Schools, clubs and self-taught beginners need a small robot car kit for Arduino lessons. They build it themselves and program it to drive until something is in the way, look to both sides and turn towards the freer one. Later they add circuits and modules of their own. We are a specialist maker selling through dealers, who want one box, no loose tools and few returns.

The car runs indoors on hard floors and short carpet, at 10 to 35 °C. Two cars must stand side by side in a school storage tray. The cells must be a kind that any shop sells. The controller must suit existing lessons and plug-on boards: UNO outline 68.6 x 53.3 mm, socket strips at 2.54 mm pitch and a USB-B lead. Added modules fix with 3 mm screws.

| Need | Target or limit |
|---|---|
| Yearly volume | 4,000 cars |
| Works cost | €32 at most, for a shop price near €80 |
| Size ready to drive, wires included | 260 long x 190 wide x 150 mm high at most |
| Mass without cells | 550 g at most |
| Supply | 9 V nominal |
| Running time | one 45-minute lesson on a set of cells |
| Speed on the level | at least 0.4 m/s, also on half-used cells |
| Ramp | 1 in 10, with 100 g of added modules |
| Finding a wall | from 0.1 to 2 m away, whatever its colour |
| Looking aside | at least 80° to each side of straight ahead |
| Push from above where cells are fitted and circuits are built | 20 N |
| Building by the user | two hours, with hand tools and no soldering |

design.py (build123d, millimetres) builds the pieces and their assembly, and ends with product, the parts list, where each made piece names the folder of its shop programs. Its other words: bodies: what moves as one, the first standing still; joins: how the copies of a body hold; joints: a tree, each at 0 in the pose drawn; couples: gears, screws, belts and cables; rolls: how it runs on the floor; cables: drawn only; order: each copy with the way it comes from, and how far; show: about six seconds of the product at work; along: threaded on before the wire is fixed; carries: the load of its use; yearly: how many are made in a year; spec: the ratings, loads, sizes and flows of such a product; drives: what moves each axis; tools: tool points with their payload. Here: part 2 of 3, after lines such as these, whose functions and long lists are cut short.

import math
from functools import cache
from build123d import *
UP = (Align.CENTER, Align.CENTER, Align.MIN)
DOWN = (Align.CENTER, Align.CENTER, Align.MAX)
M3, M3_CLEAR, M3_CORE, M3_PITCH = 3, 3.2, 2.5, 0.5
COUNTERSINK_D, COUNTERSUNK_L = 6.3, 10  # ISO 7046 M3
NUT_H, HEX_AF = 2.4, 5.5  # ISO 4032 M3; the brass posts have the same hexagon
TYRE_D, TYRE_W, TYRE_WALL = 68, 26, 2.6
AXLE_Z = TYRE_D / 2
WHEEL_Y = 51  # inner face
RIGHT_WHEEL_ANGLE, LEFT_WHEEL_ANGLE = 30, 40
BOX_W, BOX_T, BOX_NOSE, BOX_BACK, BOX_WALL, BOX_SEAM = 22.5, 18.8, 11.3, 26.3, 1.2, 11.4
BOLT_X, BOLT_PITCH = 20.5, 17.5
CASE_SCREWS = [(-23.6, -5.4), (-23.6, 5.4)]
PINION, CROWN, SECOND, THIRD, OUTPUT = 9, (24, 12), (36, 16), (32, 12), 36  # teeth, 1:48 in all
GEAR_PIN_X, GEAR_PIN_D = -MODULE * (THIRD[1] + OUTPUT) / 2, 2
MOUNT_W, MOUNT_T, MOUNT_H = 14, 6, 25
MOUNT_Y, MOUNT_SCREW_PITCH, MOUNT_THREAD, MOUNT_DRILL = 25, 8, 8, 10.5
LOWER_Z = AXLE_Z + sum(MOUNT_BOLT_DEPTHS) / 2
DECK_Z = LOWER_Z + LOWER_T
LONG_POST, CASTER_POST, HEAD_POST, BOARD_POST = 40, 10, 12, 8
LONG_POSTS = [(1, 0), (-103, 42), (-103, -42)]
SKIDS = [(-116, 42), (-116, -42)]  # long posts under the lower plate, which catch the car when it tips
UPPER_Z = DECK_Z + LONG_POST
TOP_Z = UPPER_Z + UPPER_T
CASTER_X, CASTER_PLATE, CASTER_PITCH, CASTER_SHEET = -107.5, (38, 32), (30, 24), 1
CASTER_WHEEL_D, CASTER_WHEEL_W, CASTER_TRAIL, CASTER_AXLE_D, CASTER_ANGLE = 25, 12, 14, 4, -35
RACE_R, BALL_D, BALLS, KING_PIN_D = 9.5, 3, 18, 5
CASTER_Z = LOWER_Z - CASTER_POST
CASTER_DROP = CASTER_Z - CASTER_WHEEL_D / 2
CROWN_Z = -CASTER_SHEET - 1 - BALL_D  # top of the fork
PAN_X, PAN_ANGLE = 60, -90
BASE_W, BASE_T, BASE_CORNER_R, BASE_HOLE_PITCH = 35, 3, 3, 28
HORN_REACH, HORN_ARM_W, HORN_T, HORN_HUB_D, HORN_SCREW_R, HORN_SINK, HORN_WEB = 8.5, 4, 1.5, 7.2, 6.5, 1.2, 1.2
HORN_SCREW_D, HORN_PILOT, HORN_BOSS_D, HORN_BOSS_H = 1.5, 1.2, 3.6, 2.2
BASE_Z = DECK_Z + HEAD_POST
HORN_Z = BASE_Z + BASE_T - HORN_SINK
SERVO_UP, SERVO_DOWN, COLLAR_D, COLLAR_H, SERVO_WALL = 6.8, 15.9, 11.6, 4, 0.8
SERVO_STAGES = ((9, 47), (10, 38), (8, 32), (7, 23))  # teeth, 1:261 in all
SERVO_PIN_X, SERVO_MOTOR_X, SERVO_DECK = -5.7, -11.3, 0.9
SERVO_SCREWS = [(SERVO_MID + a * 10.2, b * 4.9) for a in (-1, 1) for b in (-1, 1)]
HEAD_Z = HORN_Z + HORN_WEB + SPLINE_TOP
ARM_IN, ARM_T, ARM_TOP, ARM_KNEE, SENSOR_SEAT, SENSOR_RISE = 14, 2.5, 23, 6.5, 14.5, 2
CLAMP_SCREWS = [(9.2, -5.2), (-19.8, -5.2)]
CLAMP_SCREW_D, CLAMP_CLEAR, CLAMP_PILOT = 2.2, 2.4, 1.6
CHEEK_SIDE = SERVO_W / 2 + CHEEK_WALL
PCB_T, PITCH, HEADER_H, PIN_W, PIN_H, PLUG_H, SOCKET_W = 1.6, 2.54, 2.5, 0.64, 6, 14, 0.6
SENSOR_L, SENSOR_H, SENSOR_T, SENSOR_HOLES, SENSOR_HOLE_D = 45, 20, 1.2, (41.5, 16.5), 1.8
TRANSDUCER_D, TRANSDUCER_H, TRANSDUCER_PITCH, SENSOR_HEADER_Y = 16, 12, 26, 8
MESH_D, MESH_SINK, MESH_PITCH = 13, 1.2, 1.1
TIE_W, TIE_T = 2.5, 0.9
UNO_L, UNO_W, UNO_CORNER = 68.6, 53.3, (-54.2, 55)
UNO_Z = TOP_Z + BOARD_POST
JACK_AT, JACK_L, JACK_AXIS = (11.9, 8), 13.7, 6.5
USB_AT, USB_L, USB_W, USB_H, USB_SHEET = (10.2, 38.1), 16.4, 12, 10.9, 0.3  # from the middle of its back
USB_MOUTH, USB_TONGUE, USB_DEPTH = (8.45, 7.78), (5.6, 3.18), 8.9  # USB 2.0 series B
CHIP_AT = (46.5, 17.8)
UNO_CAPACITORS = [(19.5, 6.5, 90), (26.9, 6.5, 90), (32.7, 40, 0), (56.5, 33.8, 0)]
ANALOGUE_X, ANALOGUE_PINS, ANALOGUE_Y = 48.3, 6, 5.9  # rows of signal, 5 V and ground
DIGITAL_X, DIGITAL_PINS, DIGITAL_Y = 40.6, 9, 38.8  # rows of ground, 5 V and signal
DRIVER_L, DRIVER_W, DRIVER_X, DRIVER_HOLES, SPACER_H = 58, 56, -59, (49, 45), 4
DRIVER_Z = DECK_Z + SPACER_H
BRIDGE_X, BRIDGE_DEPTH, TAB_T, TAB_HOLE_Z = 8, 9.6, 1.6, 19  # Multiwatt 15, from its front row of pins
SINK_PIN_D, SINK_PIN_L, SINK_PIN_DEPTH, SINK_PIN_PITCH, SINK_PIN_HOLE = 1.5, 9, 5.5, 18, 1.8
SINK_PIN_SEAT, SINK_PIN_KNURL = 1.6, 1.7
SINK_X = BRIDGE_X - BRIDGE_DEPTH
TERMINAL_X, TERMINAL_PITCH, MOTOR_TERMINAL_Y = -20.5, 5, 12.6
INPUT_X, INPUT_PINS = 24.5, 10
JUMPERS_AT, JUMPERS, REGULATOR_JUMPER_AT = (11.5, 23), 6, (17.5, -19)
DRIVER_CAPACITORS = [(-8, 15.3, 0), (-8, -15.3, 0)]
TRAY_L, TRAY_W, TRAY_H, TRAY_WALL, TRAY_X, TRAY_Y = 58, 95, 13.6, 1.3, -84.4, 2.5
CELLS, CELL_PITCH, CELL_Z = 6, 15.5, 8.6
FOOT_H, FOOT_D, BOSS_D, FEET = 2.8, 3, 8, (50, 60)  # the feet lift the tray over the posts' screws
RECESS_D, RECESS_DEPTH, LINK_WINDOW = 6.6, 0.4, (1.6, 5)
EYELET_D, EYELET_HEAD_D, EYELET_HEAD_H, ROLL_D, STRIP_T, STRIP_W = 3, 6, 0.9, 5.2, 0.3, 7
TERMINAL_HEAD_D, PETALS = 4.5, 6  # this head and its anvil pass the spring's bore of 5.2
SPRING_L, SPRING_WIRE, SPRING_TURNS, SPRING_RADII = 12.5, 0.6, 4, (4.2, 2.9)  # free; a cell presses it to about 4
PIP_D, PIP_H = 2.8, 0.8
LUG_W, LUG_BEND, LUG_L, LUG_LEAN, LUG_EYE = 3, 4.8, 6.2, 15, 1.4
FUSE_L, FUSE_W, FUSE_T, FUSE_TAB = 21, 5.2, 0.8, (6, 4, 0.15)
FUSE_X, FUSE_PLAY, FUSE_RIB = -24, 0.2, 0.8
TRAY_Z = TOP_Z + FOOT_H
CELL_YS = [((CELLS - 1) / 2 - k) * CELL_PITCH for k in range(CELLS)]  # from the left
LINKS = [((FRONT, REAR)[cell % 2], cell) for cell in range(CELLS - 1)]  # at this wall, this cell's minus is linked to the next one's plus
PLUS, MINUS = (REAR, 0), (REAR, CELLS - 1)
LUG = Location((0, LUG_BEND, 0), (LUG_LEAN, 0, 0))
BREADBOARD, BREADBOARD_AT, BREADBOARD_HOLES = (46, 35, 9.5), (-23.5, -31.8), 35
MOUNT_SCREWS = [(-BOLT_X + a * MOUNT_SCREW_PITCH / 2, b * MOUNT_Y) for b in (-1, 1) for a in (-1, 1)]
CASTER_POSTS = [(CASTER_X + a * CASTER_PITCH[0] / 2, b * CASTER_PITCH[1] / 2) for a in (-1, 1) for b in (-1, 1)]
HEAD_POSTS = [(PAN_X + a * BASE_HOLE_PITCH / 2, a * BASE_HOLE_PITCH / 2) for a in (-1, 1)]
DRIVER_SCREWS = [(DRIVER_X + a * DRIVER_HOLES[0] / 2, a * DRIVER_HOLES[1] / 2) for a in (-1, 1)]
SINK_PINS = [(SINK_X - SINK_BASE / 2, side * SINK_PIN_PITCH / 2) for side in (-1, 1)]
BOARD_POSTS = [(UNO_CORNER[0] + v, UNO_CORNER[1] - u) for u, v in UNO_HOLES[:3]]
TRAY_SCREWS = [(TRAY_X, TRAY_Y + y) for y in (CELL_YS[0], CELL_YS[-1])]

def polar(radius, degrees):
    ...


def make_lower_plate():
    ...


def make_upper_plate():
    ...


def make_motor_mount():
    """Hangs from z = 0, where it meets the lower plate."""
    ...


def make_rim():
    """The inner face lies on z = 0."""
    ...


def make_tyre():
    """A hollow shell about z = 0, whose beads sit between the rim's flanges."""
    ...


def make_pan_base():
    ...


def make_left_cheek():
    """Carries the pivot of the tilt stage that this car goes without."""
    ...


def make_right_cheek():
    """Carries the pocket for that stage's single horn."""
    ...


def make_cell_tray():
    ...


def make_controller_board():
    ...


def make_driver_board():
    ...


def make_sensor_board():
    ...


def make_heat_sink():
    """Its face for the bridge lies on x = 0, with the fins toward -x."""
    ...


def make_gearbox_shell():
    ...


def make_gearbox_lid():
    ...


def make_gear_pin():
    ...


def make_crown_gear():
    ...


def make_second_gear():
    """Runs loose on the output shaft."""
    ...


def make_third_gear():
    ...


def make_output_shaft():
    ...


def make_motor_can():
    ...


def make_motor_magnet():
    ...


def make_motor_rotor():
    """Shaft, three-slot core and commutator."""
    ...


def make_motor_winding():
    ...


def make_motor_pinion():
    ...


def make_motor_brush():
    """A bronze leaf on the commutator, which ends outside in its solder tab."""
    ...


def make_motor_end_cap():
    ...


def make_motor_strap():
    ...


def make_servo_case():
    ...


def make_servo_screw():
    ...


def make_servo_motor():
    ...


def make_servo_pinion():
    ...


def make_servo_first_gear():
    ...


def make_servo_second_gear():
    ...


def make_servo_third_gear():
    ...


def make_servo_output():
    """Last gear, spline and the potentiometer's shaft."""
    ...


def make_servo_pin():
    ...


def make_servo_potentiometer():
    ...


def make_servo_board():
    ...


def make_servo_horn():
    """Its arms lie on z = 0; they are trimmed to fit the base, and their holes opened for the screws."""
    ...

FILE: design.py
# ---------------------------------------------------------------- Bought: caster, with its plate's top on z = 0


def make_caster_plate():
    race_z = CROWN_Z + BALL_D
    with BuildPart() as plate:
        with BuildSketch():
            RectangleRounded(*CASTER_PLATE, 4)
            with GridLocations(*CASTER_PITCH, 2, 2):
                Circle(1.8, mode=Mode.SUBTRACT)
            Circle(RACE_R + 2.5, mode=Mode.SUBTRACT)
        extrude(amount=-CASTER_SHEET)
        with BuildSketch(Plane.XZ):  # the dished ball race, and the king pin riveted under the fork
            pin, foot = KING_PIN_D / 2, CROWN_Z - CASTER_SHEET - 0.1
            Polygon((0, -0.4), (0, foot - 1.2), (pin + 1, foot - 1.2), (pin + 2, foot), (pin, foot), (pin, race_z), (RACE_R + 2, race_z), (RACE_R + 3, -CASTER_SHEET), (RACE_R + 2.5, 0),
                    (RACE_R + 1.5, race_z + CASTER_SHEET), (pin + 2, race_z + CASTER_SHEET), (pin + 1, -0.4), align=None)
        revolve(axis=Axis.Z)
    return plate.part


def make_caster_balls():
    with BuildPart() as balls:
        with Locations((0, 0, CROWN_Z + BALL_D / 2)):
            with PolarLocations(RACE_R, BALLS):
                Sphere(BALL_D / 2 - 0.01)
    return balls.part


def make_caster_fork():
    """The wheel's axle lies at +x."""
    crown_r, inside = RACE_R + 3, CASTER_WHEEL_W / 2 + 1
    with BuildPart() as fork:
        with BuildSketch(Plane.YZ):  # pressed sheet: a crown, and two legs drawn in to the wheel
            for grow, mode in ((CASTER_SHEET, Mode.ADD), (0, Mode.SUBTRACT)):
                side = [(inside + grow, -CASTER_Z), (inside + grow, -16), (crown_r - 3.5 + grow, -9), (crown_r - 3.5 + grow, CROWN_Z - CASTER_SHEET + grow)]
                Polygon(*side, *[(-y, z) for y, z in side[::-1]], align=None, mode=mode)
        extrude(amount=CASTER_WHEEL_D, both=True)
        with BuildSketch(Plane.XZ):
            Polygon((-7, CROWN_Z), (-6, -10), (CASTER_TRAIL - 3.2, -CASTER_DROP - 3.1), (CASTER_TRAIL + 4.4, 0.9 - CASTER_DROP), (11, -10), (7, CROWN_Z), align=None)
            with Locations((CASTER_TRAIL, -CASTER_DROP)):
                Circle(4.5)
        extrude(amount=CASTER_WHEEL_D, both=True, mode=Mode.INTERSECT)
        with Locations((0, 0, CROWN_Z - CASTER_SHEET)):  # the cup that holds the balls
            Cylinder(crown_r, CASTER_SHEET + BALL_D - 0.5, align=UP)
            with Locations((0, 0, CASTER_SHEET)):
                Cylinder(RACE_R + BALL_D / 2 + 0.1, BALL_D, align=UP, mode=Mode.SUBTRACT)
            Cylinder(KING_PIN_D / 2 + 0.1, CASTER_SHEET, align=UP, mode=Mode.SUBTRACT)
        with Locations(Location((CASTER_TRAIL, 0, -CASTER_DROP), (90, 0, 0))):  # the axle rivet
            Cylinder(CASTER_AXLE_D / 2, 2 * inside)
            with Locations(*[(0, 0, side * (inside + CASTER_SHEET + 0.5)) for side in (-1, 1)]):
                Cylinder(3.2, 1)
    return fork.part


def make_caster_wheel():
    with BuildPart() as wheel:
        Cylinder(CASTER_WHEEL_D / 2, CASTER_WHEEL_W)
        fillet(wheel.edges().filter_by(GeomType.CIRCLE), 2.5)
        Cylinder(4.5, CASTER_WHEEL_W + 1.6)
        Hole(CASTER_AXLE_D / 2 + 0.1)
    return wheel.part


# ---------------------------------------------------------------- Bought: parts on the boards, standing on z = 0


def header_bar(count, rows=1):
    """The plastic of a pin header; the first pin stands at the origin."""
    with BuildPart() as bar:
        with GridLocations(PITCH, PITCH, count, rows, align=Align.MIN):
            Box(PITCH, PITCH - 0.04 * (rows == 1), HEADER_H, align=UP)
            Box(PIN_W, PIN_W, HEADER_H, align=UP, mode=Mode.SUBTRACT)
    return bar.part


def header_pins(count, rows=1):
    with BuildPart() as pins:
        with GridLocations(PITCH, PITCH, count, rows, align=Align.MIN):
            Box(PIN_W, PIN_W, HEADER_H + PIN_H, align=UP)
    return pins.part


def make_angled_pin():
    """Runs along +y over the board."""
    with BuildPart() as pin:
        Box(PIN_W, PIN_W, (PITCH + PIN_W) / 2, align=UP)
        with Locations(Location((0, 0, PITCH / 2), (-90, 0, 0))):
            Box(PIN_W, PIN_W, HEADER_H + PIN_H, align=UP)
    return pin.part


def make_angled_header():
    """The plastic round four angled pins."""
    with BuildPart() as header:
        with Locations(Location((0, HEADER_H, PITCH / 2), (-90, 0, 0))):
            Box(4 * PITCH, PITCH, HEADER_H - 0.6, align=DOWN)
            with GridLocations(PITCH, 1, 4, 1):
                Box(PIN_W, PIN_W, HEADER_H, align=DOWN, mode=Mode.SUBTRACT)
    return header.part


def jumper_plug(ways):
    """The housing on a jumper wire's end; its first way stands at the origin."""
    with BuildPart() as plug:
        with Locations(((ways - 1) * PITCH / 2, 0)):
            Box(ways * PITCH - 0.06, PITCH - 0.06, PLUG_H, align=UP)
        with GridLocations(PITCH, 1, ways, 1, align=Align.MIN):
            Box(SOCKET_W, SOCKET_W, PIN_H + 0.5, align=UP, mode=Mode.SUBTRACT)
            with Locations((0, 0, PLUG_H)):
                Box(1.6, 1.6, 4, align=DOWN, mode=Mode.SUBTRACT)
            with Locations((0, PITCH / 2, 5)):
                Box(1.3, 0.9, 2.4, mode=Mode.SUBTRACT)  # window of the contact's catch
    return plug.part


def make_jumper_cap():
    """Bridges the pin at the origin and the next along +y."""
    with BuildPart() as cap:
        with Locations((0, PITCH / 2)):
            Box(PITCH - 0.1, 2 * PITCH - 0.1, PIN_H + 0.5, align=UP)
            with GridLocations(1, PITCH, 1, 2):
                Box(SOCKET_W, SOCKET_W, PIN_H + 0.5, align=UP, mode=Mode.SUBTRACT)
            with Locations((0, 0, PIN_H + 0.5)):
                Box(1.2, 3.8, 0.5, align=DOWN, mode=Mode.SUBTRACT)
    return cap.part


def make_transducer():
    with BuildPart() as can:
        Cylinder(TRANSDUCER_D / 2, TRANSDUCER_H, align=UP)
        fillet(can.edges().group_by(Axis.Z)[-1], 0.5)
        with Locations((0, 0, TRANSDUCER_H)):
            Hole(MESH_D / 2, MESH_SINK)
    return can.part


def make_transducer_mesh():
    openings = [(MESH_PITCH * i, MESH_PITCH * j) for i in range(-5, 6) for j in range(-5, 6) if MESH_PITCH * math.hypot(i, j) < MESH_D / 2 - 0.7]
    with BuildPart() as mesh:
        with Locations((0, 0, TRANSDUCER_H - MESH_SINK)):
            Cylinder(MESH_D / 2, 0.5, align=UP)
            with Locations(Location((0, 0, 0.3), (0, 0, 45))):
                with Locations(*openings):
                    Box(0.75, 0.75, 0.2, align=UP, mode=Mode.SUBTRACT)
    return mesh.part


def make_can_capacitor():
    with BuildPart() as can:
        with BuildSketch() as foot:
            Rectangle(6.6, 6.6)
            chamfer(foot.vertices().group_by(Axis.X)[0], 1.2)
        extrude(amount=1)
        Cylinder(3.15, 7.7, align=UP)
        fillet(can.edges().group_by(Axis.Z)[-1], 0.4)
    return can.part


def make_processor():
    """DIP-28 in its socket."""
    with BuildPart() as chip:
        Box(35.4, 10, 3.5, align=UP)
        with Locations((0, 0, 4.3)):
            Box(34.8, 6.8, 3.4, align=UP)
        chamfer(chip.edges().group_by(Axis.Z)[-1], 0.4)
        Box(33, 4, 4.3, align=UP)
        with Locations((17.4, 0, 7.7)):
            Hole(1, 0.8)  # marks pin 1
    return chip.part


def make_processor_legs():
    with BuildPart() as legs:
        with Locations((0, 0, 3.5)):
            with GridLocations(PITCH, 7.3, 14, 2):
                Box(1.3, 0.5, 2.7, align=UP)
    return legs.part


def make_barrel_jack():
    """For a 5.5 x 2.1 plug, which comes from -x."""
    with BuildPart() as jack:
        with Locations((-JACK_L, 0)):
            Box(3.5, 9, 11, align=(Align.MIN, Align.CENTER, Align.MIN))
            Box(14.2, 9, JACK_AXIS, align=(Align.MIN, Align.CENTER, Align.MIN))
        with Locations(Location((-JACK_L, 0, JACK_AXIS), (0, 90, 0))):
            Cylinder(4.1, 14.2, align=UP)
            Cylinder(2.73, 10, align=UP, mode=Mode.SUBTRACT)  # the sleeve contact grips the plug
            with Locations((0, 0, 1.5)):
                Cylinder(1.05, 9, align=UP)
    return jack.part


def usb_mouth(grow=0):
    """Series B, with its upper corners cut off."""
    with BuildSketch(Plane((-USB_L, 0, USB_H / 2), (0, 1, 0), (1, 0, 0)), mode=Mode.PRIVATE) as mouth:
        Rectangle(USB_MOUTH[0] + 2 * grow, USB_MOUTH[1] + 2 * grow)
        chamfer(mouth.vertices().group_by(Axis.Y)[-1], 1.4 + grow)
    return mouth.sketch


def make_usb_shell():
    """The plug comes from -x."""
    with BuildPart() as shell:
        Box(USB_L, USB_W, USB_H, align=(Align.MAX, Align.CENTER, Align.MIN))
        fillet(shell.edges().filter_by(Axis.X), 2 * USB_SHEET)
        with Locations((-USB_L / 2, 0, USB_H / 2)):
            Box(USB_L - 2 * USB_SHEET, USB_W - 2 * USB_SHEET, USB_H - 2 * USB_SHEET, mode=Mode.SUBTRACT)
            with Locations(*[(-1, 0, side * 1.5) for side in (-1, 1)]):
                Box(8, USB_W, 0.5, mode=Mode.SUBTRACT)  # the slits of the two side springs
        with Locations(*[Location((0, side * (USB_W / 2 - 1.3), USB_H / 2)) for side in (-1, 1)]):
            Box(2 * USB_SHEET, 0.3, USB_H - 3, mode=Mode.SUBTRACT)  # seams of the folded back
        extrude(usb_mouth(0.6), amount=USB_SHEET, dir=(1, 0, 0), mode=Mode.SUBTRACT)
    return shell.part


def make_usb_insert():
    with BuildPart() as insert:
        with Locations((-USB_L / 2, 0, USB_H / 2)):
            Box(USB_L - 2 * USB_SHEET, USB_W - 2 * USB_SHEET, USB_H - 2 * USB_SHEET)
        extrude(usb_mouth(), amount=USB_DEPTH, dir=(1, 0, 0), mode=Mode.SUBTRACT)
        with Locations((USB_DEPTH - USB_L, 0, USB_H / 2)):
            Box(USB_DEPTH - 0.6, *USB_TONGUE, align=(Align.MAX, Align.CENTER, Align.CENTER))
    return insert.part


def relief_plane(along):
    """Across the barrel plug's strain relief, which droops to the rear."""
    turn, radius, toward = along * 3.2, 18, Vector(0, -0.65, -0.76)
    reach, aside = polar(radius, turn)[1], radius - polar(radius, turn)[0]
    heading = Vector(-polar(1, turn)[0], 0, 0) + toward * polar(1, turn)[1]
    return Plane(Vector(-18 - reach, 0, 0) + toward * aside, toward.cross(Vector(1, 0, 0)), heading)


def make_barrel_plug():
    """5.5 x 2.1, centre positive; its shoulder lies on x = 0."""
    with BuildPart() as plug:
        with BuildSketch():
            Polygon((0, 0), (0, 1.05), (9.5, 1.05), (9.5, 2.75), (0, 2.75), (0, 4.5), (-15, 4.5), (-18, 3.6), (-18, 0), align=None)
        revolve(axis=Axis.X)
        for k in range(12):
            with BuildSketch(relief_plane(k)):
                Circle(3.6 - 0.06 * k - 0.7 * (k % 2))
        loft(ruled=True)
        with Locations(relief_plane(11)):
            Hole(2.1, 2)
    return plug.part


def make_bridge():
    """L298 in its Multiwatt 15 case; its front row of pins lies on x = 0."""
    with BuildPart() as chip:
        with Locations((TAB_T - BRIDGE_DEPTH, 0, 4.5)):
            Box(3.3, 20, 10.7, align=(Align.MIN, Align.CENTER, Align.MIN))
    return chip.part


def make_bridge_frame():
    with BuildPart() as frame:
        with BuildSketch(Plane.YZ.offset(-BRIDGE_DEPTH)) as tab:
            with Locations((0, 4.5)):
                Rectangle(20, 17.5, align=(Align.CENTER, Align.MIN))
            chamfer(tab.vertices().group_by(Axis.Y)[-1], 2.5)
            with Locations((0, TAB_HOLE_Z)):
                Circle(1.85, mode=Mode.SUBTRACT)
        extrude(amount=TAB_T)
        with GridLocations(1, PITCH, 1, 8):
            Box(0.5, 0.7, 3, align=UP)
            with Locations((0.25, 0, 2.5)):
                Box(7, 0.7, 0.5, align=(Align.MAX, Align.CENTER, Align.MIN))
            with Locations((-6.5, 0, 2.5)):
                Box(0.5, 0.7, 2, align=UP)
        with Locations((-2 * PITCH, 0)):
            with GridLocations(1, PITCH, 1, 7):
                Box(0.5, 0.7, 4.5, align=UP)
    return frame.part


def make_sink_pin():
    """Its knurled end stands above z = 0."""
    with BuildPart() as pin:
        with Locations((0, 0, SINK_PIN_DEPTH)):
            Cylinder(SINK_PIN_D / 2, SINK_PIN_L, align=DOWN)
        chamfer(pin.edges().filter_by(GeomType.CIRCLE), 0.3)
        with Locations((0, 0, 0.5)):
            Cylinder(SINK_PIN_KNURL / 2, SINK_PIN_DEPTH - 1.5, align=UP)  # the knurl's crests
    return pin.part


def terminal_block(poles):
    """5 mm screw terminal; the wires come from -y."""
    with BuildPart() as block:
        with BuildSketch(Plane.YZ):
            Polygon((-4, 0), (3.6, 0), (3.6, 6.4), (3.2, 10), (-2.6, 10), (-4, 6.4), align=None)
        extrude(amount=poles * TERMINAL_PITCH / 2, both=True)
        with GridLocations(TERMINAL_PITCH, 1, poles, 1):
            with Locations((0, -4, 1.5)):
                Box(3.2, 6, 4, align=(Align.CENTER, Align.MIN, Align.MIN), mode=Mode.SUBTRACT)
            with Locations((0, 0, 10)):
                Hole(1.9, 3)
    return block.part


def terminal_screws(poles):
    with BuildPart() as screws:
        with GridLocations(TERMINAL_PITCH, 1, poles, 1):
            with Locations((0, 0, 7)):
                Cylinder(1.8, 2, align=UP)
            with Locations((0, 0, 9)):
                Box(4, 0.6, 1.4, mode=Mode.SUBTRACT)
    return screws.part


# ---------------------------------------------------------------- Bought: cell contacts, with the wall's inner face on z = 0


def cell_spring():
    """A conical spring on its disc."""
    taper = math.degrees(math.atan((SPRING_RADII[1] - SPRING_RADII[0]) / SPRING_L))
    coil = Helix(pitch=SPRING_L / SPRING_TURNS, height=SPRING_L, radius=SPRING_RADII[0], center=(0, 0, STRIP_T + 0.1), cone_angle=taper)
    with BuildPart(mode=Mode.PRIVATE) as spring:
        with BuildSketch(Plane(coil @ 0, z_dir=coil % 0)):
            Circle(SPRING_WIRE / 2)
        sweep(path=coil, is_frenet=True)
        split(bisect_by=Plane.XY.offset(STRIP_T / 2))
        Cylinder(SPRING_RADII[0] + SPRING_WIRE, STRIP_T, align=UP)
    return spring.part


def solder_lug():
    """Runs along +y, and leans away from the wall."""
    with BuildPart(mode=Mode.PRIVATE) as lug:
        Box(LUG_W, LUG_BEND, STRIP_T, align=(Align.CENTER, Align.MIN, Align.MIN))
        with BuildSketch(Plane(LUG)):
            Rectangle(LUG_W, LUG_L - LUG_W / 2, align=(Align.CENTER, Align.MIN))
            with Locations((0, LUG_L - LUG_W / 2)):
                Circle(LUG_W / 2)
                Circle(LUG_EYE / 2, mode=Mode.SUBTRACT)
        extrude(amount=STRIP_T)
    return lug.part


def make_linked_spring():
    """Its strip reaches the next cell's eyelet at +x, and its pip sits in the wall's hole."""
    with BuildPart() as spring:
        add(cell_spring())
        with BuildSketch():
            Rectangle(CELL_PITCH, 3.6, align=(Align.MIN, Align.CENTER))
            with Locations((CELL_PITCH, 0)):
                Circle(STRIP_W / 2)
                Circle(EYELET_D / 2 + 0.05, mode=Mode.SUBTRACT)
        extrude(amount=STRIP_T)
        Cone(PIP_D / 2 - 0.3, PIP_D / 2, PIP_H, align=DOWN)
        with Locations((0, 0, STRIP_T)):
            Cone(PIP_D / 2 - 0.3 - STRIP_T, PIP_D / 2 - STRIP_T, PIP_H, align=DOWN, mode=Mode.SUBTRACT)
    return spring.part


def make_end_spring():
    with BuildPart() as spring:
        add(cell_spring())
        add(solder_lug())
        Cylinder(EYELET_D / 2 + 0.05, STRIP_T, align=UP, mode=Mode.SUBTRACT)
    return spring.part


def make_solder_tag():
    with BuildPart() as tag:
        Cylinder(STRIP_W / 2, STRIP_T, align=UP)
        add(solder_lug())
        Hole(EYELET_D / 2 + 0.05)
    return tag.part


def make_fuse():
    """Lies on z = 0, with a solder tab at each end."""
    with BuildPart() as fuse:
        Box(FUSE_W, FUSE_L - 2 * FUSE_TAB[0], FUSE_T, align=UP)
        Box(FUSE_TAB[1], FUSE_L, FUSE_TAB[2], align=UP)
    return fuse.part


def set_eyelet(head_d):
    """Its domed head lies inside the tray, and its other end is turned over in the wall's recess."""
    r, head, seat, top = EYELET_D / 2, head_d / 2, RECESS_DEPTH - TRAY_WALL, STRIP_T + EYELET_HEAD_H
    with BuildPart(mode=Mode.PRIVATE) as eyelet:
        with BuildSketch(Plane.XZ):
            Polygon((r - 0.3, top), (r - 0.3, -TRAY_WALL), (ROLL_D / 2 - 0.2, -TRAY_WALL), (ROLL_D / 2, seat), (r, seat), (r, STRIP_T), (head, STRIP_T), (head - 0.6, top), align=None)
        revolve(axis=Axis.Z)
    return eyelet.part


def make_eyelet():
    """As rolled; its head is a cell's plus contact."""
    with BuildPart() as eyelet:
        add(set_eyelet(EYELET_HEAD_D))
    return eyelet.part


def make_terminal_eyelet():
    """As set, with its end split into a star."""
    with BuildPart() as eyelet:
        add(set_eyelet(TERMINAL_HEAD_D))
        with BuildSketch(Plane.XY.offset(-TRAY_WALL)):
            with PolarLocations(0, PETALS):
                Polygon((EYELET_D / 2 + 0.1, 0), (ROLL_D / 2 + 0.1, -0.7), (ROLL_D / 2 + 0.1, 0.7), align=None)
        extrude(amount=RECESS_DEPTH, mode=Mode.SUBTRACT)
    return eyelet.part


# ---------------------------------------------------------------- Bought: breadboard, ties and fasteners


def make_breadboard():
    length, width, height = BREADBOARD
    with BuildPart() as board:
        Box(length, width, height, align=UP)
        fillet(board.edges().filter_by(Axis.Z), 1)
        with Locations((0, 0, height)):
            Box(BREADBOARD_HOLES, 2.6, 2, align=DOWN, mode=Mode.SUBTRACT)
            with GridLocations(BREADBOARD_HOLES, 1, 2, 1):
                CounterBoreHole(1.1, 2.2, 5)  # for M2 screws, which this car goes without
            with GridLocations(1, 7 * PITCH, 1, 2):
                with GridLocations(PITCH, PITCH, 17, 5):
                    Box(1.1, 1.1, 6, align=DOWN, mode=Mode.SUBTRACT)
        with Locations((0, -width / 2, 0)):  # dovetail for a second board
            Box(4, 2, 5, align=UP, mode=Mode.SUBTRACT)
    return board.part


def cable_tie(side):
    """Drawn round the sensor board beside one can, and through that side's cheek. Rows: the strap's middle, and its outward normal."""
    face, top, lift = SENSOR_SEAT + SENSOR_T, SENSOR_H / 2, TIE_T / 2 + 0.03
    outside = ARM_IN + ARM_T + lift
    rows = [((face - 0.6, 7.6, top + lift + 0.1), (0, 0, 1)), ((face + 0.8, 6.8, top), (1, 0, 0.8)), ((face + 2.2, 4.4, 6), (1, 0, 0.3)), ((face + 3.6, 3.4, 1), (1, 0, 0.2)), ((face + 4.7, 3.9, -3.5), (1, 0, 0)),
            ((face + 4.7, 6.2, -7.8), (1, 0, -0.2)), ((face + 3, 9.5, -top - 0.4), (0.7, 0, -1)), ((face - 0.6, 12.5, -top - lift - 0.1), (0, 0, -1)), ((11.5, outside + 0.3, -8.5), (-0.3, 0.7, -0.6)),
            ((9.5, outside + 0.1, 0), (0, 1, 0)), ((8.6, outside + 0.1, 4), (0, 1, 0)), ((6.9, outside - 0.6, 6.5), (-1, 0.6, 0)), ((6.9, ARM_IN - 0.6, 8.2), (-1, -0.4, 0.2)), ((11, 9.8, top + 1), (-0.2, -0.2, 1))]
    points, normals = ([Vector(x, side * y, z) for x, y, z in column] for column in zip(*rows))
    sections = []
    for k, (point, normal) in enumerate(zip(points, normals)):
        way = ((points[(k + 1) % len(points)] - point).normalized() + (point - points[k - 1]).normalized()).normalized()
        sections.append(Plane(point, normal.cross(way), way) * Rectangle(TIE_W, TIE_T).face())
    with BuildPart() as tie:
        loft(sections[:10], ruled=True)
        loft(sections[9:] + sections[:1], ruled=True)
        with Locations(points[9] + Vector(0, side * 1.4, -1.5)):
            Box(4.5, 3.4, 4.5)  # ratchet head
    return tie.part


def hexagon_post(length):
    """M3 at both ends."""
    with BuildPart() as post:
        Cylinder(0.59 * HEX_AF, length, align=UP)
        chamfer(post.edges().filter_by(GeomType.CIRCLE), 0.45)
        with BuildSketch():
            RegularPolygon(HEX_AF / 2, 6, major_radius=False)
        extrude(amount=length, mode=Mode.INTERSECT)
        with Locations(Location((0, 0, length)), Location((0, 0, 0), (180, 0, 0))):
            Hole(M3 / 2, min(length / 2, 7))
    return post.part


def make_nut():
    return hexagon_post(NUT_H)


def pan_screw(diameter, length, tapping=False):
    """ISO 7045, or a tapping screw with its point."""
    head_d, head_h = (1.9 * diameter, 0.83 * diameter) if tapping else (5.6, 2.4)
    point, tip = (0.8 * diameter, 0.1 * diameter) if tapping else (0.35, diameter / 2 - 0.35)
    with BuildPart() as screw:
        with BuildSketch(Plane.XZ):
            with BuildLine():
                Polyline((0.28 * head_d, head_h), (0, head_h), (0, -length), (tip, -length), (diameter / 2, point - length), (diameter / 2, 0), (head_d / 2, 0), (head_d / 2, 0.42 * head_h))
                RadiusArc((head_d / 2, 0.42 * head_h), (0.28 * head_d, head_h), -0.62 * head_h)
            make_face()
        revolve(axis=Axis.Z)
        with BuildSketch(Plane.XY.offset(head_h)):
            Rectangle(diameter, diameter / 4)
            Rectangle(diameter / 4, diameter)
        extrude(amount=-0.6 * head_h, mode=Mode.SUBTRACT)
    return screw.part


def make_countersunk_screw():
    """ISO 7046 M3, cross recessed."""
    head, rim = 5.5 / 2, (COUNTERSINK_D - 5.5) / 2
    with BuildPart() as screw:
        with BuildSketch(Plane.XZ):
            Polygon((0, 0), (0, -COUNTERSUNK_L), (M3 / 2 - 0.3, -COUNTERSUNK_L), (M3 / 2, 0.3 - COUNTERSUNK_L), (M3 / 2, (M3 - COUNTERSINK_D) / 2), (head, -rim), (head, 0), align=None)
        revolve(axis=Axis.Z)
        with BuildSketch():
            Rectangle(M3, M3 / 4)
            Rectangle(M3 / 4, M3)
        extrude(amount=-1.2, mode=Mode.SUBTRACT)
    return screw.part


# ---------------------------------------------------------------- Places

FLIP = Rotation(180, 0, 0)
SIDES = (-1, 1)  # right, left
DRIVES = [Location((0, side * (MOUNT_Y + MOUNT_T / 2), AXLE_Z), (-90 * side, 0, 0)) for side in SIDES]
SHAFTS = [drive * Rotation(0, 0, angle) for drive, angle in zip(DRIVES, (RIGHT_WHEEL_ANGLE, LEFT_WHEEL_ANGLE))]
WHEELS = [shaft * Pos(0, 0, WHEEL_Y - MOUNT_Y - MOUNT_T / 2) for shaft in SHAFTS]
OTHER_POLE = Pos(0, 0, BOX_T) * FLIP  # half a turn about the motor's axis
CASTER = Pos(CASTER_X, 0, CASTER_Z)
FORK = CASTER * Rotation(0, 0, CASTER_ANGLE)
HEAD = Location((PAN_X, 0, HEAD_Z), (0, 0, PAN_ANGLE))  # X toward the sensor, Z up
SERVO = HEAD * FLIP
RIGHT_CHEEK = HEAD * Location(Plane((0, 0, 0), (1, 0, 0), (0, -1, 0)))
LEFT_CHEEK = HEAD * Location(Plane((0, 0, 0), (-1, 0, 0), (0, 1, 0)))
SENSOR = HEAD * Location(Plane((SENSOR_SEAT, 0, SENSOR_RISE), (0, 1, 0), (1, 0, 0)))
TRANSDUCERS = [SENSOR * Pos(side * TRANSDUCER_PITCH / 2, 0, SENSOR_T) for side in SIDES]
SENSOR_HEADER = SENSOR * Location((0, SENSOR_HEADER_Y, 0), (0, 180, 0))
SENSOR_PLUGS = [SENSOR * Location(((k - 1.5) * PITCH, SENSOR_HEADER_Y + HEADER_H, -PITCH / 2), (-90, 0, 0)) for k in range(4)]  # ground, echo, trigger, 5 V
UNO = Location((*UNO_CORNER, UNO_Z), (0, 0, -90))
ON_UNO = UNO * Pos(0, 0, PCB_T)
ANALOGUE_ROWS = [ON_UNO * Pos(ANALOGUE_X, ANALOGUE_Y + k * PITCH) for k in range(3)]
DIGITAL_ROWS = [ON_UNO * Pos(DIGITAL_X, DIGITAL_Y + k * PITCH) for k in range(3)]
ECHO_PLUGS = [ANALOGUE_ROWS[row] * Pos(pin * PITCH, 0, HEADER_H) for row, pin in ((2, 1), (0, 2), (0, 1), (1, 1))]  # ground, A2, A1, 5 V
OUTPUT_PLUGS = [DIGITAL_ROWS[2] * Pos(pin * PITCH, 0, HEADER_H) for pin in (0, 1, 4, 5)]  # D11, D10, D7, D6
SERVO_PLUG = DIGITAL_ROWS[0] * Location((6 * PITCH, 0, HEADER_H), (0, 0, 90))  # D5
BARREL_PLUG = ON_UNO * Pos(JACK_AT[0] - JACK_L, JACK_AT[1], JACK_AXIS)
DRIVER = Pos(DRIVER_X, 0, DRIVER_Z)
ON_DRIVER = DRIVER * Pos(0, 0, PCB_T)
INPUT_ROW = ON_DRIVER * Location((INPUT_X, -(INPUT_PINS - 1) * PITCH / 2, 0), (0, 0, 90))
INPUT_PLUGS = [INPUT_ROW * Pos(pin * PITCH, 0, HEADER_H) for pin in (4, 3, 2, 1)]  # IN4 to IN1
JUMPER_ROWS = ON_DRIVER * Pos(JUMPERS_AT[0] - (JUMPERS - 1) * PITCH / 2, JUMPERS_AT[1] - PITCH / 2)
REGULATOR_ROW = ON_DRIVER * Pos(REGULATOR_JUMPER_AT[0], REGULATOR_JUMPER_AT[1] - PITCH / 2)
TERMINALS = [ON_DRIVER * Location((TERMINAL_X, y, 0), (0, 0, -90)) for y in (-MOTOR_TERMINAL_Y, MOTOR_TERMINAL_Y, 0)]  # right motor, left motor, supply
TRAY = Pos(TRAY_X, TRAY_Y, TRAY_Z)
FUSE = TRAY * Pos(FUSE_X, 0, -FOOT_H)


def contact(wall, cell):
    """On an end wall's inner face, with x to the right. Cells count from the left."""
    return TRAY * Location(Plane((wall * (TRAY_L / 2 - TRAY_WALL), CELL_YS[cell], CELL_Z), (0, -1, 0), (-wall, 0, 0)))


if __name__ == "__main__":
    screw_5, screw_6, screw_8, screw_10, screw_16, screw_25 = (pan_screw(M3, length) for length in (5, 6, 8, 10, 16, 25))
    nut, mount, rim, tyre = make_nut(), make_motor_mount(), make_rim(), make_tyre()
    shell, lid, gear_pin, strap, case_screw = make_gearbox_shell(), make_gearbox_lid(), make_gear_pin(), make_motor_strap(), pan_screw(2, 12, True)
    crown_gear, second_gear, third_gear, output_shaft = make_crown_gear(), make_second_gear(), make_third_gear(), make_output_shaft()
    can, magnet, end_cap, brush = make_motor_can(), make_motor_magnet(), make_motor_end_cap(), make_motor_brush()
    rotor, winding, pinion = make_motor_rotor(), make_motor_winding(), make_motor_pinion()
    long_post, caster_post, head_post, board_post, spacer = (hexagon_post(length) for length in (LONG_POST, CASTER_POST, HEAD_POST, BOARD_POST, SPACER_H))
    servo_screw, horn_screw, clamp_screw = make_servo_screw(), pan_screw(HORN_SCREW_D, 5, True), pan_screw(CLAMP_SCREW_D, 13, True)
    transducer, mesh, plug, cap, capacitor = make_transducer(), make_transducer_mesh(), jumper_plug(1), make_jumper_cap(), make_can_capacitor()
    analogue_bar, analogue_pins, digital_bar, digital_pins = header_bar(ANALOGUE_PINS), header_pins(ANALOGUE_PINS), header_bar(DIGITAL_PINS), header_pins(DIGITAL_PINS)
    motor_terminal, motor_terminal_screws, sink_pin, angled_pin = terminal_block(2), terminal_screws(2), make_sink_pin(), make_angled_pin()
    linked_spring, eyelet, terminal_eyelet, tray_screw = make_linked_spring(), make_eyelet(), make_terminal_eyelet(), make_countersunk_screw()
    assembly = Compound(children=[
        Pos(0, 0, LOWER_Z) * make_lower_plate(),  # Lower plate-1
        Pos(0, 0, UPPER_Z) * make_upper_plate(),  # Upper plate-1
        *[Pos(*at, DECK_Z) * long_post for at in LONG_POSTS],  # Long post
        *[Pos(*at, LOWER_Z) * FLIP * screw_8 for at in LONG_POSTS],  # Screw M3x8
        *[Pos(*at, TOP_Z) * screw_8 for at in LONG_POSTS],  # Screw M3x8
        *[Pos(-BOLT_X, side * MOUNT_Y, LOWER_Z) * mount for side in SIDES],  # Motor mount
        *[Pos(*at, DECK_Z) * screw_10 for at in MOUNT_SCREWS],  # Screw M3x10
        *[drive * Pos(-BOLT_X, side * BOLT_PITCH / 2, BOX_T) * screw_25 for drive in DRIVES for side in SIDES],  # Screw M3x25
        *[drive * shell for drive in DRIVES],  # Gearbox shell
        *[drive * lid for drive in DRIVES],  # Gearbox lid
        *[drive * Pos(*at, BOX_T - 1.8) * case_screw for drive in DRIVES for at in CASE_SCREWS],  # Gearbox screw
        *[drive * gear_pin for drive in DRIVES],  # Gear pin
        *[drive * Pos(GEAR_PIN_X, 0) * crown_gear for drive in DRIVES],  # Crown gear
        *[drive * second_gear for drive in DRIVES],  # Second gear
        *[drive * Pos(GEAR_PIN_X, 0) * third_gear for drive in DRIVES],  # Third gear
        *[shaft * output_shaft for shaft in SHAFTS],  # Output shaft
        *[drive * can for drive in DRIVES],  # Motor can
        *[drive * pole * magnet for drive in DRIVES for pole in (Pos(), OTHER_POLE)],  # Motor magnet
        *[drive * end_cap for drive in DRIVES],  # Motor end cap
        *[drive * pole * brush for drive in DRIVES for pole in (Pos(), OTHER_POLE)],  # Motor brush
        *[drive * rotor for drive in DRIVES],  # Motor rotor
        *[drive * winding for drive in DRIVES],  # Motor winding
        *[drive * pinion for drive in DRIVES],  # Motor pinion
        *[drive * strap for drive in DRIVES],  # Motor strap
        *[wheel * rim for wheel in WHEELS],  # Rim
        *[wheel * Pos(0, 0, TYRE_W / 2) * tyre for wheel in WHEELS],  # Tyre
        *[Pos(*at, CASTER_Z) * caster_post for at in CASTER_POSTS],  # Caster post
        *[Pos(*at, DECK_Z) * screw_8 for at in CASTER_POSTS],  # Screw M3x8
        *[Pos(*at, CASTER_Z - CASTER_SHEET) * FLIP * screw_5 for at in CASTER_POSTS],  # Screw M3x5
        CASTER * make_caster_plate(),  # Caster plate-1
        CASTER * make_caster_balls(),  # Caster balls-1
        FORK * make_caster_fork(),  # Caster fork-1
        FORK * Location((CASTER_TRAIL, 0, -CASTER_DROP), (90, 0, 0)) * make_caster_wheel(),  # Caster wheel-1

        *[Pos(*at, DECK_Z) * head_post for at in HEAD_POSTS],  # Head post
        *[Pos(*at, LOWER_Z) * FLIP * screw_8 for at in HEAD_POSTS],  # Screw M3x8
        *[Pos(*at, BASE_Z + BASE_T) * screw_8 for at in HEAD_POSTS],  # Screw M3x8
        Pos(PAN_X, 0, BASE_Z) * make_pan_base(),  # Pan base-1
        Pos(PAN_X, 0, HORN_Z) * make_servo_horn(),  # Servo horn-1
        *[Pos(PAN_X + side * HORN_SCREW_R, 0, HORN_Z + HORN_T) * horn_screw for side in SIDES],  # Horn screw
        Pos(PAN_X, 0, HORN_Z) * FLIP * pan_screw(2, 6, True),  # Centre screw-1
        SERVO * make_servo_case(),  # Servo case-1
        *[SERVO * Pos(*at, -SERVO_DOWN) * servo_screw for at in SERVO_SCREWS],  # Servo screw
        SERVO * make_servo_motor(),  # Servo motor-1
        SERVO * make_servo_potentiometer(),  # Servo potentiometer-1
        SERVO * make_servo_board(),  # Servo board-1
        SERVO * make_servo_pin(),  # Servo pin-1
        SERVO * Pos(SERVO_MOTOR_X, 0) * make_servo_pinion(),  # Servo pinion-1
        SERVO * Pos(SERVO_PIN_X, 0) * make_servo_first_gear(),  # Servo first gear-1
        SERVO * make_servo_second_gear(),  # Servo second gear-1
        SERVO * Pos(SERVO_PIN_X, 0) * make_servo_third_gear(),  # Servo third gear-1
        SERVO * make_servo_output(),  # Servo output-1
        RIGHT_CHEEK * make_right_cheek(),  # Right cheek-1
        LEFT_CHEEK * make_left_cheek(),  # Left cheek-1
        *[LEFT_CHEEK * Pos(-x, y, CHEEK_SIDE) * clamp_screw for x, y in CLAMP_SCREWS],  # Clamp screw
        SENSOR * make_sensor_board(),  # Sensor board-1
        *[place * transducer for place in TRANSDUCERS],  # Transducer
        *[place * mesh for place in TRANSDUCERS],  # Transducer mesh
        SENSOR_HEADER * make_angled_header(),  # Sensor header-1
        *[SENSOR_HEADER * Pos((1.5 - k) * PITCH, 0) * angled_pin for k in range(4)],  # Sensor pin
        HEAD * Pos(0, 0, SENSOR_RISE) * cable_tie(-1),  # Right tie-1
        HEAD * Pos(0, 0, SENSOR_RISE) * cable_tie(1),  # Left tie-1
        *[Pos(*at, LOWER_Z - LONG_POST) * long_post for at in SKIDS],  # Long post
        *[Pos(*at, DECK_Z) * screw_8 for at in SKIDS],  # Screw M3x8
        *[Pos(*at, LOWER_Z - LONG_POST) * FLIP * screw_6 for at in SKIDS],  # Skid foot
        *[Pos(*at, DECK_Z) * spacer for at in DRIVER_SCREWS],  # Spacer
        *[Pos(*at, LOWER_Z) * FLIP * screw_16 for at in DRIVER_SCREWS],  # Screw M3x16
        *[Pos(*at, DRIVER_Z + PCB_T) * nut for at in DRIVER_SCREWS],  # Nut
        DRIVER * make_driver_board(),  # Driver board-1
        ON_DRIVER * Pos(BRIDGE_X, 0) * make_bridge(),  # Bridge-1
        ON_DRIVER * Pos(BRIDGE_X, 0) * make_bridge_frame(),  # Bridge frame-1
        ON_DRIVER * Pos(SINK_X, 0) * make_heat_sink(),  # Heat sink-1
        *[ON_DRIVER * Pos(*at) * sink_pin for at in SINK_PINS],  # Sink pin
        ON_DRIVER * Location((SINK_X + TAB_T, 0, TAB_HOLE_Z), (0, 90, 0)) * screw_5,  # Screw M3x5
        *[place * motor_terminal for place in TERMINALS[:2]],  # Motor terminal
        *[place * motor_terminal_screws for place in TERMINALS[:2]],  # Motor terminal screws
        TERMINALS[2] * terminal_block(3),  # Supply terminal-1
        TERMINALS[2] * terminal_screws(3),  # Supply terminal screws-1
        INPUT_ROW * header_bar(INPUT_PINS),  # Input header-1
        INPUT_ROW * header_pins(INPUT_PINS),  # Input pins-1
        JUMPER_ROWS * header_bar(JUMPERS, 2),  # Jumper header-1
        JUMPER_ROWS * header_pins(JUMPERS, 2),  # Jumper pins-1
        REGULATOR_ROW * header_bar(1, 2),  # Regulator header-1
        REGULATOR_ROW * header_pins(1, 2),  # Regulator pins-1
        *[JUMPER_ROWS * Pos(k * PITCH, 0, HEADER_H) * cap for k in range(JUMPERS)],  # Jumper cap
        REGULATOR_ROW * Pos(0, 0, HEADER_H) * cap,  # Jumper cap
        *[ON_DRIVER * Location((x, y, 0), (0, 0, turn)) * capacitor for x, y, turn in DRIVER_CAPACITORS],  # Capacitor
        *[Pos(*at, TOP_Z) * board_post for at in BOARD_POSTS],  # Board post
        *[Pos(*at, UPPER_Z) * FLIP * screw_6 for at in BOARD_POSTS],  # Screw M3x6
        *[Pos(*at, UNO_Z + PCB_T) * screw_5 for at in BOARD_POSTS],  # Screw M3x5
        UNO * make_controller_board(),  # Controller board-1
        ON_UNO * Pos(*CHIP_AT) * make_processor(),  # Processor-1
        ON_UNO * Pos(*CHIP_AT) * make_processor_legs(),  # Processor legs-1
        ON_UNO * Pos(*JACK_AT) * make_barrel_jack(),  # Barrel jack-1
        ON_UNO * Pos(*USB_AT) * make_usb_shell(),  # USB shell-1
        ON_UNO * Pos(*USB_AT) * make_usb_insert(),  # USB insert-1
        *[ON_UNO * Location((x, y, 0), (0, 0, turn)) * capacitor for x, y, turn in UNO_CAPACITORS],  # Capacitor
        ANALOGUE_ROWS[0] * analogue_bar,  # Analogue signal row-1
        ANALOGUE_ROWS[1] * analogue_bar,  # Analogue supply row-1
        ANALOGUE_ROWS[2] * analogue_bar,  # Analogue ground row-1
        *[row * analogue_pins for row in ANALOGUE_ROWS],  # Analogue pins
        *[row * digital_bar for row in DIGITAL_ROWS[::2]],  # Digital row
        DIGITAL_ROWS[1] * digital_bar,  # Digital supply row-1
        *[row * digital_pins for row in DIGITAL_ROWS],  # Digital pins
        *[place * plug for place in SENSOR_PLUGS + ECHO_PLUGS + OUTPUT_PLUGS + INPUT_PLUGS],  # Jumper plug
        SERVO_PLUG * jumper_plug(3),  # Servo plug-1
        BARREL_PLUG * make_barrel_plug(),  # Barrel plug-1
        TRAY * make_cell_tray(),  # Cell tray-1
        *[contact(*at) * linked_spring for at in LINKS],  # Linked spring
        contact(*MINUS) * make_end_spring(),  # End spring-1
        contact(*PLUS) * make_solder_tag(),  # Solder tag-1
        *[contact(wall, cell + 1) * eyelet for wall, cell in LINKS],  # Eyelet
        *[contact(*at) * terminal_eyelet for at in (PLUS, MINUS)],  # Terminal eyelet
        FUSE * make_fuse(),  # Fuse-1
        *[Pos(*at, TRAY_Z + TRAY_WALL) * tray_screw for at in TRAY_SCREWS],  # Tray screw
        *[Pos(*at, UPPER_Z - NUT_H) * nut for at in TRAY_SCREWS],  # Nut
        Pos(*BREADBOARD_AT, TOP_Z) * make_breadboard(),  # Breadboard-1
    ])


# ---------------------------------------------------------------- Product


def copies(name, *numbers):
    return [f"{name}-{n}" for n in numbers]


def first(*names):
    return [f"{name}-1" for name in names]


def spot(place, x=0, y=0, z=0):
    return [round(v, 2) for v in (place * Pos(x, y, z)).position]


def way(place, x=0, y=0, z=1):
    return [round(v, 3) for v in (place * Pos(x, y, z)).position - place.position]


def made(folder, material, finish):
    return {"folder": folder, "material": material, "finish": finish}


def unit(name, parts):
    """The parts of one bought unit, each as material, finish and grams."""
    return {piece: {"bought": name, "material": material, "finish": finish, "grams": grams} for piece, (material, finish, grams) in parts.items()}


def post(length):
    deep = min(length / 2, 7)
    threads = [{"male": False, "d": M3, "pitch": M3_PITCH, "from": [0, 0, a], "to": [0, 0, b]} for a, b in ((0, deep), (length, length - deep))]
    return {"bought": f"brass hexagon post, {length} long, tapped M3 at both ends", "material": "brass", "finish": "brass", "grams": round(0.19 * length, 1), "threads": threads}


PIECES = {
    "Lower plate": made("lower_plate", "PC", "#40303a smoked translucent plastic"),
    "Upper plate": made("upper_plate", "PC", "clear"),
    "Motor mount": made("motor_mount", "aluminium 6061-T6", "aluminium"),
    "Rim": made("rim", "ABS", "#e6e20f plastic"),
    "Tyre": made("tyre", "rubber NR", "black rubber"),
    "Pan base": made("pan_base", "ABS", "black plastic"),
    "Left cheek": made("left_cheek", "ABS", "black plastic"),
    "Right cheek": made("right_cheek", "ABS", "black plastic"),
    "Cell tray": made("cell_tray", "PP", "black plastic"),
    "Heat sink": made("heat_sink", "aluminium 6063-T6", "black anodised aluminium"),
    "Controller board": made("controller_board", "FR4", "#1c5a9e plastic"),
    "Driver board": made("driver_board", "FR4", "#d8232a plastic"),
    "Sensor board": made("sensor_board", "FR4", "#1c5a9e plastic"),
    **unit("TT gear motor with 1:48 gearbox, 3-6 V, 200 rpm, 1 A stalled, shaft on both sides", {
        "Gearbox shell": ("ABS", "#e6e20f plastic", 3.4), "Gearbox lid": ("ABS", "#e6e20f plastic", 2.5), "Gearbox screw": ("steel", "zinc steel", 0.3),
        "Gear pin": ("steel", "steel", 0.4), "Motor strap": ("PC", "clear", 0.6),
        "Crown gear": ("acetal", "white plastic", 0.4), "Second gear": ("acetal", "white plastic", 1.2), "Third gear": ("acetal", "white plastic", 0.6), "Output shaft": ("nylon", "white plastic", 1.5),
        "Motor can": ("steel", "zinc steel", 7.1), "Motor magnet": ("ferrite", "dark grey", 1.9), "Motor end cap": ("nylon", "black plastic", 0.7), "Motor brush": ("phosphor bronze", "brass", 0.1),
        "Motor rotor": ("steel", "steel", 4.8), "Motor winding": ("copper", "copper", 1.6), "Motor pinion": ("acetal", "white plastic", 0.1)}),
    **unit("hobby servo micro 9 g with 1:261 plastic gearbox, 4.8-6 V, 0.127 N m, 0.75 A stalled", {
        "Servo case": ("ABS", "#1440c8 plastic", 2.3), "Servo screw": ("steel", "zinc steel", 0.1), "Servo motor": ("steel", "zinc steel", 3.8), "Servo potentiometer": ("nylon", "black plastic", 0.8),
        "Servo board": ("FR4", "green plastic", 0.4), "Servo pin": ("steel", "steel", 0.06), "Servo pinion": ("acetal", "white plastic", 0.1), "Servo first gear": ("acetal", "white plastic", 0.1),
        "Servo second gear": ("acetal", "white plastic", 0.1), "Servo third gear": ("acetal", "white plastic", 0.2), "Servo output": ("acetal", "white plastic", 0.4)}),
    **unit("cross horn for a 9 g servo, 20 teeth", {"Servo horn": ("nylon", "white plastic", 0.3)}),
    **unit("swivel castor, top plate 38 x 32, 25 x 12 nylon, 10 kg", {
        "Caster plate": ("steel", "zinc steel", 10.7), "Caster balls": ("steel", "steel", 2), "Caster fork": ("steel", "zinc steel", 11.9), "Caster wheel": ("nylon", "white plastic", 6.3)}),
    **unit("ultrasonic transducer 40 kHz, 16 mm", {"Transducer": ("aluminium", "aluminium", 1.8), "Transducer mesh": ("steel", "blackened steel", 0.1)}),
    **unit("L298N dual full bridge, Multiwatt 15, 46 V, 2 A a bridge", {"Bridge": ("epoxy", "black plastic", 1.3), "Bridge frame": ("copper", "tin", 4.5)}),
    **unit("ATmega328P-PU in a DIP-28 socket", {"Processor": ("epoxy", "black plastic", 3.2), "Processor legs": ("copper", "tin", 0.4)}),
    **unit("electrolytic capacitor 100 uF 25 V, 6.3 x 7.7", {"Capacitor": ("aluminium", "aluminium", 0.4)}),
    **unit("DC board socket 5.5 x 2.1, 24 V, 3 A", {"Barrel jack": ("PBT", "black plastic", 1.5)}),
    **unit("USB B board socket, right angle, 30 V, 1 A", {"USB shell": ("brass", "nickel", 1.8), "USB insert": ("PBT", "white plastic", 1.6)}),
    **unit("DC plug 5.5 x 2.1 with strain relief, 24 V, 3 A", {"Barrel plug": ("PVC and brass", "#2a2a2a plastic", 3.5)}),
    **unit("terminal block, 2 poles, pcb 5.00 mm, 300 V, 10 A", {"Motor terminal": ("PA66", "#1f8fe0 plastic", 1.3), "Motor terminal screws": ("steel", "zinc steel", 0.4)}),
    **unit("terminal block, 3 poles, pcb 5.00 mm, 300 V, 10 A", {"Supply terminal": ("PA66", "#1f8fe0 plastic", 2), "Supply terminal screws": ("steel", "zinc steel", 0.6)}),
    **unit("straight pin strip, 1 x 10 pins at 2.54 mm, 3 A", {"Input header": ("PBT", "yellow plastic", 0.2), "Input pins": ("brass", "tin", 0.4)}),
    **unit("straight pin strip, 2 x 6 pins at 2.54 mm, 3 A", {"Jumper header": ("PBT", "black plastic", 0.3), "Jumper pins": ("brass", "tin", 0.4)}),
    **unit("straight pin strip, 1 x 2 pins at 2.54 mm, 3 A", {"Regulator header": ("PBT", "yellow plastic", 0.05), "Regulator pins": ("brass", "tin", 0.06)}),
    **unit("straight pin strip, 1 x 6 pins at 2.54 mm, 3 A", {
        "Analogue signal row": ("PBT", "#1f8fe0 plastic", 0.1), "Analogue supply row": ("PBT", "red plastic", 0.1), "Analogue ground row": ("PBT", "black plastic", 0.1), "Analogue pins": ("brass", "tin", 0.2)}),
    **unit("straight pin strip, 1 x 9 pins at 2.54 mm, 3 A", {"Digital row": ("PBT", "black plastic", 0.2), "Digital supply row": ("PBT", "red plastic", 0.2), "Digital pins": ("brass", "tin", 0.3)}),
    **unit("angled pin strip, 1 x 4 pins at 2.54 mm, 3 A", {"Sensor header": ("PBT", "black plastic", 0.1), "Sensor pin": ("brass", "tin", 0.04)}),
    **unit("jumper cap, 2.54 mm", {"Jumper cap": ("PBT and brass", "#3cc878 plastic", 0.1)}),
    **unit("crimp socket housing, 1 way, 2.54 mm, 3 A", {"Jumper plug": ("PBT and brass", "black plastic", 0.15)}),
    **unit("crimp socket housing, 3 ways, 2.54 mm, 3 A", {"Servo plug": ("PBT and brass", "black plastic", 0.4)}),
    **unit("solderless breadboard, 170 points, self-adhesive", {"Breadboard": ("ABS", "white plastic", 13)}),
    **unit("AA spring contact with link, nickel plated", {"Linked spring": ("spring steel", "nickel", 0.5)}),
    **unit("AA spring contact with solder lug, nickel plated", {"End spring": ("spring steel", "nickel", 0.4)}),
    **unit("resettable strap fuse, 15 V, holds 1.9 A, trips at 3.9 A", {"Fuse": ("nickel and polymer", "nickel", 0.2)}),
    **unit("solder tag, 3 mm hole, bent lug", {"Solder tag": ("brass", "brass", 0.1)}),
    **unit("tubular rivet 3 x 0.3, brass, domed head 6, grips 1.2", {"Eyelet": ("brass", "brass", 0.2)}),
    **unit("tubular rivet 3 x 0.3, brass, domed head 4.5, scored end, grips 1.2", {"Terminal eyelet": ("brass", "brass", 0.1)}),
    **unit("heat sink solder pin 1.5 x 9, knurled to 1.7, tinned brass", {"Sink pin": ("brass", "tin", 0.1)}),
    "Right tie": {"bought": "cable tie 2.5 x 100, nylon, 80 N", "material": "PA66", "finish": "white plastic", "grams": 0.2, "flexible": True},
    "Left tie": {"bought": "cable tie 2.5 x 100, nylon, 80 N", "material": "PA66", "finish": "white plastic", "grams": 0.2, "flexible": True},
    "Long post": post(LONG_POST), "Caster post": post(CASTER_POST), "Head post": post(HEAD_POST), "Board post": post(BOARD_POST), "Spacer": post(SPACER_H),
    **{f"Screw M3x{length}": {"bought": f"ISO7045 M3x{length}", "finish": "nickel"} for length in (5, 6, 8, 16)},
    **{f"Screw M3x{length}": {"bought": f"ISO7045 M3x{length}", "finish": "nickel"} for length in (10, 25)},  # with a nylon locking patch, as they hold the drives
    "Tray screw": {"bought": f"countersunk cross-head screw M3 x {COUNTERSUNK_L}, ISO 7046", "material": "steel", "finish": "nickel", "grams": 0.6,
                   "threads": [{"male": True, "d": M3, "pitch": M3_PITCH, "from": [0, 0, -2], "to": [0, 0, -COUNTERSUNK_L]}]},
    "Skid foot": {"bought": "nylon pan-head cross screw M3 x 6", "material": "PA66", "finish": "black plastic", "grams": 0.1,
                  "threads": [{"male": True, "d": M3, "pitch": M3_PITCH, "from": [0, 0, 0], "to": [0, 0, -6]}]},
    "Nut": {"bought": "ISO4032 M3", "finish": "nickel"},
    "Clamp screw": {"bought": "TAPPING 2.2x13", "finish": "nickel"},
    "Horn screw": {"bought": "TAPPING 1.5x5", "finish": "nickel"},
    "Centre screw": {"bought": "TAPPING 2x6", "finish": "nickel"},
}
PIECES["Eyelet"]["set"] = PIECES["Terminal eyelet"]["set"] = True

SERVO_FIXED = first("Servo case", "Servo motor", "Servo potentiometer", "Servo board", "Servo pin") + copies("Servo screw", 1, 2, 3, 4)
SERVO_TRAIN = (("Servo third gear", SERVO_PIN_X), ("Servo second gear", 0), ("Servo first gear", SERVO_PIN_X), ("Servo pinion", SERVO_MOTOR_X))  # from the output back
SENSOR_PINS = copies("Sensor pin", 1, 2, 3, 4)
BODIES = {
    "chassis": ["Lower plate-1"],
    "head": SERVO_FIXED + first("Left cheek", "Right cheek", "Sensor board", "Sensor header", "Left tie", "Right tie") + copies("Clamp screw", 1, 2)
    + copies("Transducer", 1, 2) + copies("Transducer mesh", 1, 2) + SENSOR_PINS + copies("Jumper plug", 1, 2, 3, 4),
    "caster fork": ["Caster fork-1"],
    "caster wheel": ["Caster wheel-1"],
}
JOINTS = [
    {"name": "pan", "type": "hinge", "on": "chassis", "moves": "head", "at": spot(HEAD), "axis": [0, 0, 1], "range": [0, 180]},
    {"name": "caster swivel", "type": "hinge", "on": "chassis", "moves": "caster fork", "at": spot(CASTER), "axis": [0, 0, 1]},
    {"name": "caster wheel", "type": "hinge", "on": "caster fork", "moves": "caster wheel", "at": spot(FORK, CASTER_TRAIL, 0, -CASTER_DROP), "axis": way(FORK, 0, 1, 0)},
]
COUPLES = []
for n, (name, drive, side) in enumerate(zip(("right", "left"), DRIVES, SIDES), 1):
    for part, members, at, axis in (
        ("wheel", ("Output shaft", "Rim", "Tyre"), spot(drive, z=BOX_T), [0, 1, 0]),
        ("third gear", ("Third gear",), spot(drive, GEAR_PIN_X, 0, BOX_T / 2), [0, 1, 0]),
        ("second gear", ("Second gear",), spot(drive, z=BOX_T / 2), [0, 1, 0]),
        ("crown gear", ("Crown gear",), spot(drive, GEAR_PIN_X, 0, BOX_T / 2), [0, 1, 0]),
        ("rotor", ("Motor rotor", "Motor winding", "Motor pinion"), spot(drive, -BOX_BACK, 0, BOX_T / 2), [1, 0, 0]),
    ):
        BODIES[f"{name} {part}"] = [f"{member}-{n}" for member in members]
        JOINTS.append({"name": f"{name} {part}", "type": "hinge", "on": "chassis", "moves": f"{name} {part}", "at": at, "axis": axis})
    for follows, leads, ratio, pair in (
        ("third gear", "wheel", -OUTPUT / THIRD[1], ("Third gear", "Output shaft")),
        ("second gear", "third gear", -THIRD[0] / SECOND[1], ("Second gear", "Third gear")),
        ("crown gear", "second gear", -SECOND[0] / CROWN[1], ("Crown gear", "Second gear")),
        ("rotor", "crown gear", side * CROWN[0] / PINION, ("Motor pinion", "Crown gear")),
    ):
        COUPLES.append({"follows": f"{name} {follows}", "drive": f"{name} {leads}", "ratio": ratio, "between": [f"{gear}-{n}" for gear in pair], "unit": True})
leader, leading = "pan", "Servo output"
for (gear, x), (small, large) in zip(SERVO_TRAIN, SERVO_STAGES[::-1]):
    BODIES[gear.lower()] = first(gear)
    JOINTS.append({"name": gear.lower(), "type": "hinge", "on": "head", "moves": gear.lower(), "at": spot(SERVO, x, 0, SERVO_DECK), "axis": [0, 0, 1]})
    COUPLES.append({"follows": gear.lower(), "drive": leader, "ratio": large / small * (1 if leader == "pan" else -1), "between": first(gear, leading), "unit": True})
    leader, leading = gear.lower(), gear

ON_THE_DRIVER = first("Bridge frame", "Supply terminal", "Input pins", "Jumper pins", "Regulator pins") + copies("Motor terminal", 1, 2) + copies("Capacitor", 1, 2) + copies("Sink pin", 1, 2)
ON_THE_CONTROLLER = first("Processor", "Barrel jack", "USB shell") + copies("Capacitor", 3, 4, 5, 6) + copies("Analogue pins", 1, 2, 3) + copies("Digital pins", 1, 2, 3)
PLUGGED_ON = SENSOR_PINS + copies("Analogue pins", 3, 1, 1, 2) + ["Digital pins-3"] * 4 + ["Input pins-1"] * 4
JOINS = [
    *[[f"Rim-{n}", f"Output shaft-{n}", "press"] for n in (1, 2)],
    *[[f"Rim-{n}", f"Tyre-{n}", "press"] for n in (1, 2)],  # stretched over a flange onto its seat
    ["Servo horn-1", "Servo output-1", "press"],  # pushed on the spline, and held by the centre screw
    *[[pin, "Heat sink-1", "press"] for pin in copies("Sink pin", 1, 2)],
    *[[part, "Driver board-1", "solder"] for part in ON_THE_DRIVER],
    *[[part, "Controller board-1", "solder"] for part in ON_THE_CONTROLLER],
    *[[part, "Sensor board-1", "solder"] for part in SENSOR_PINS + copies("Transducer", 1, 2)],
    # Plugs and caps grip by sprung contacts
    *[[f"Jumper plug-{n}", pins, "press"] for n, pins in enumerate(PLUGGED_ON, 1)],
    *[[cap_copy, "Jumper pins-1", "press"] for cap_copy in copies("Jumper cap", *range(1, JUMPERS + 1))],
    [f"Jumper cap-{JUMPERS + 1}", "Regulator pins-1", "press"],
    *[["Servo plug-1", pins, "press"] for pins in copies("Digital pins", 1, 2, 3)],
    ["Barrel plug-1", "Barrel jack-1", "press"],
    *[[f"{side} tie-1", held, "tie"] for side in ("Left", "Right") for held in ("Sensor board-1", f"{side} cheek-1")],
    *[[f"Eyelet-{n}", held, "stake"] for n in range(1, len(LINKS) + 1) for held in ("Cell tray-1", f"Linked spring-{n}")],
    *[[f"Terminal eyelet-{n}", held, "stake"] for n, lug in enumerate(first("Solder tag", "End spring"), 1) for held in ("Cell tray-1", lug)],
    ["Breadboard-1", "Upper plate-1", "glue"],  # by its adhesive foam
]


def put(names, heading=None, travel=20):
    return {"put": names, "from": heading, "travel": travel} if heading else {"put": names}


def gear_motor(n):
    single = ("Gearbox shell", "Gearbox lid", "Gear pin", "Crown gear", "Second gear", "Third gear", "Output shaft", "Motor can", "Motor end cap", "Motor rotor", "Motor winding", "Motor pinion", "Motor strap")
    return [f"{part}-{n}" for part in single] + [copy for part in ("Gearbox screw", "Motor magnet", "Motor brush") for copy in copies(part, 2 * n - 1, 2 * n)]
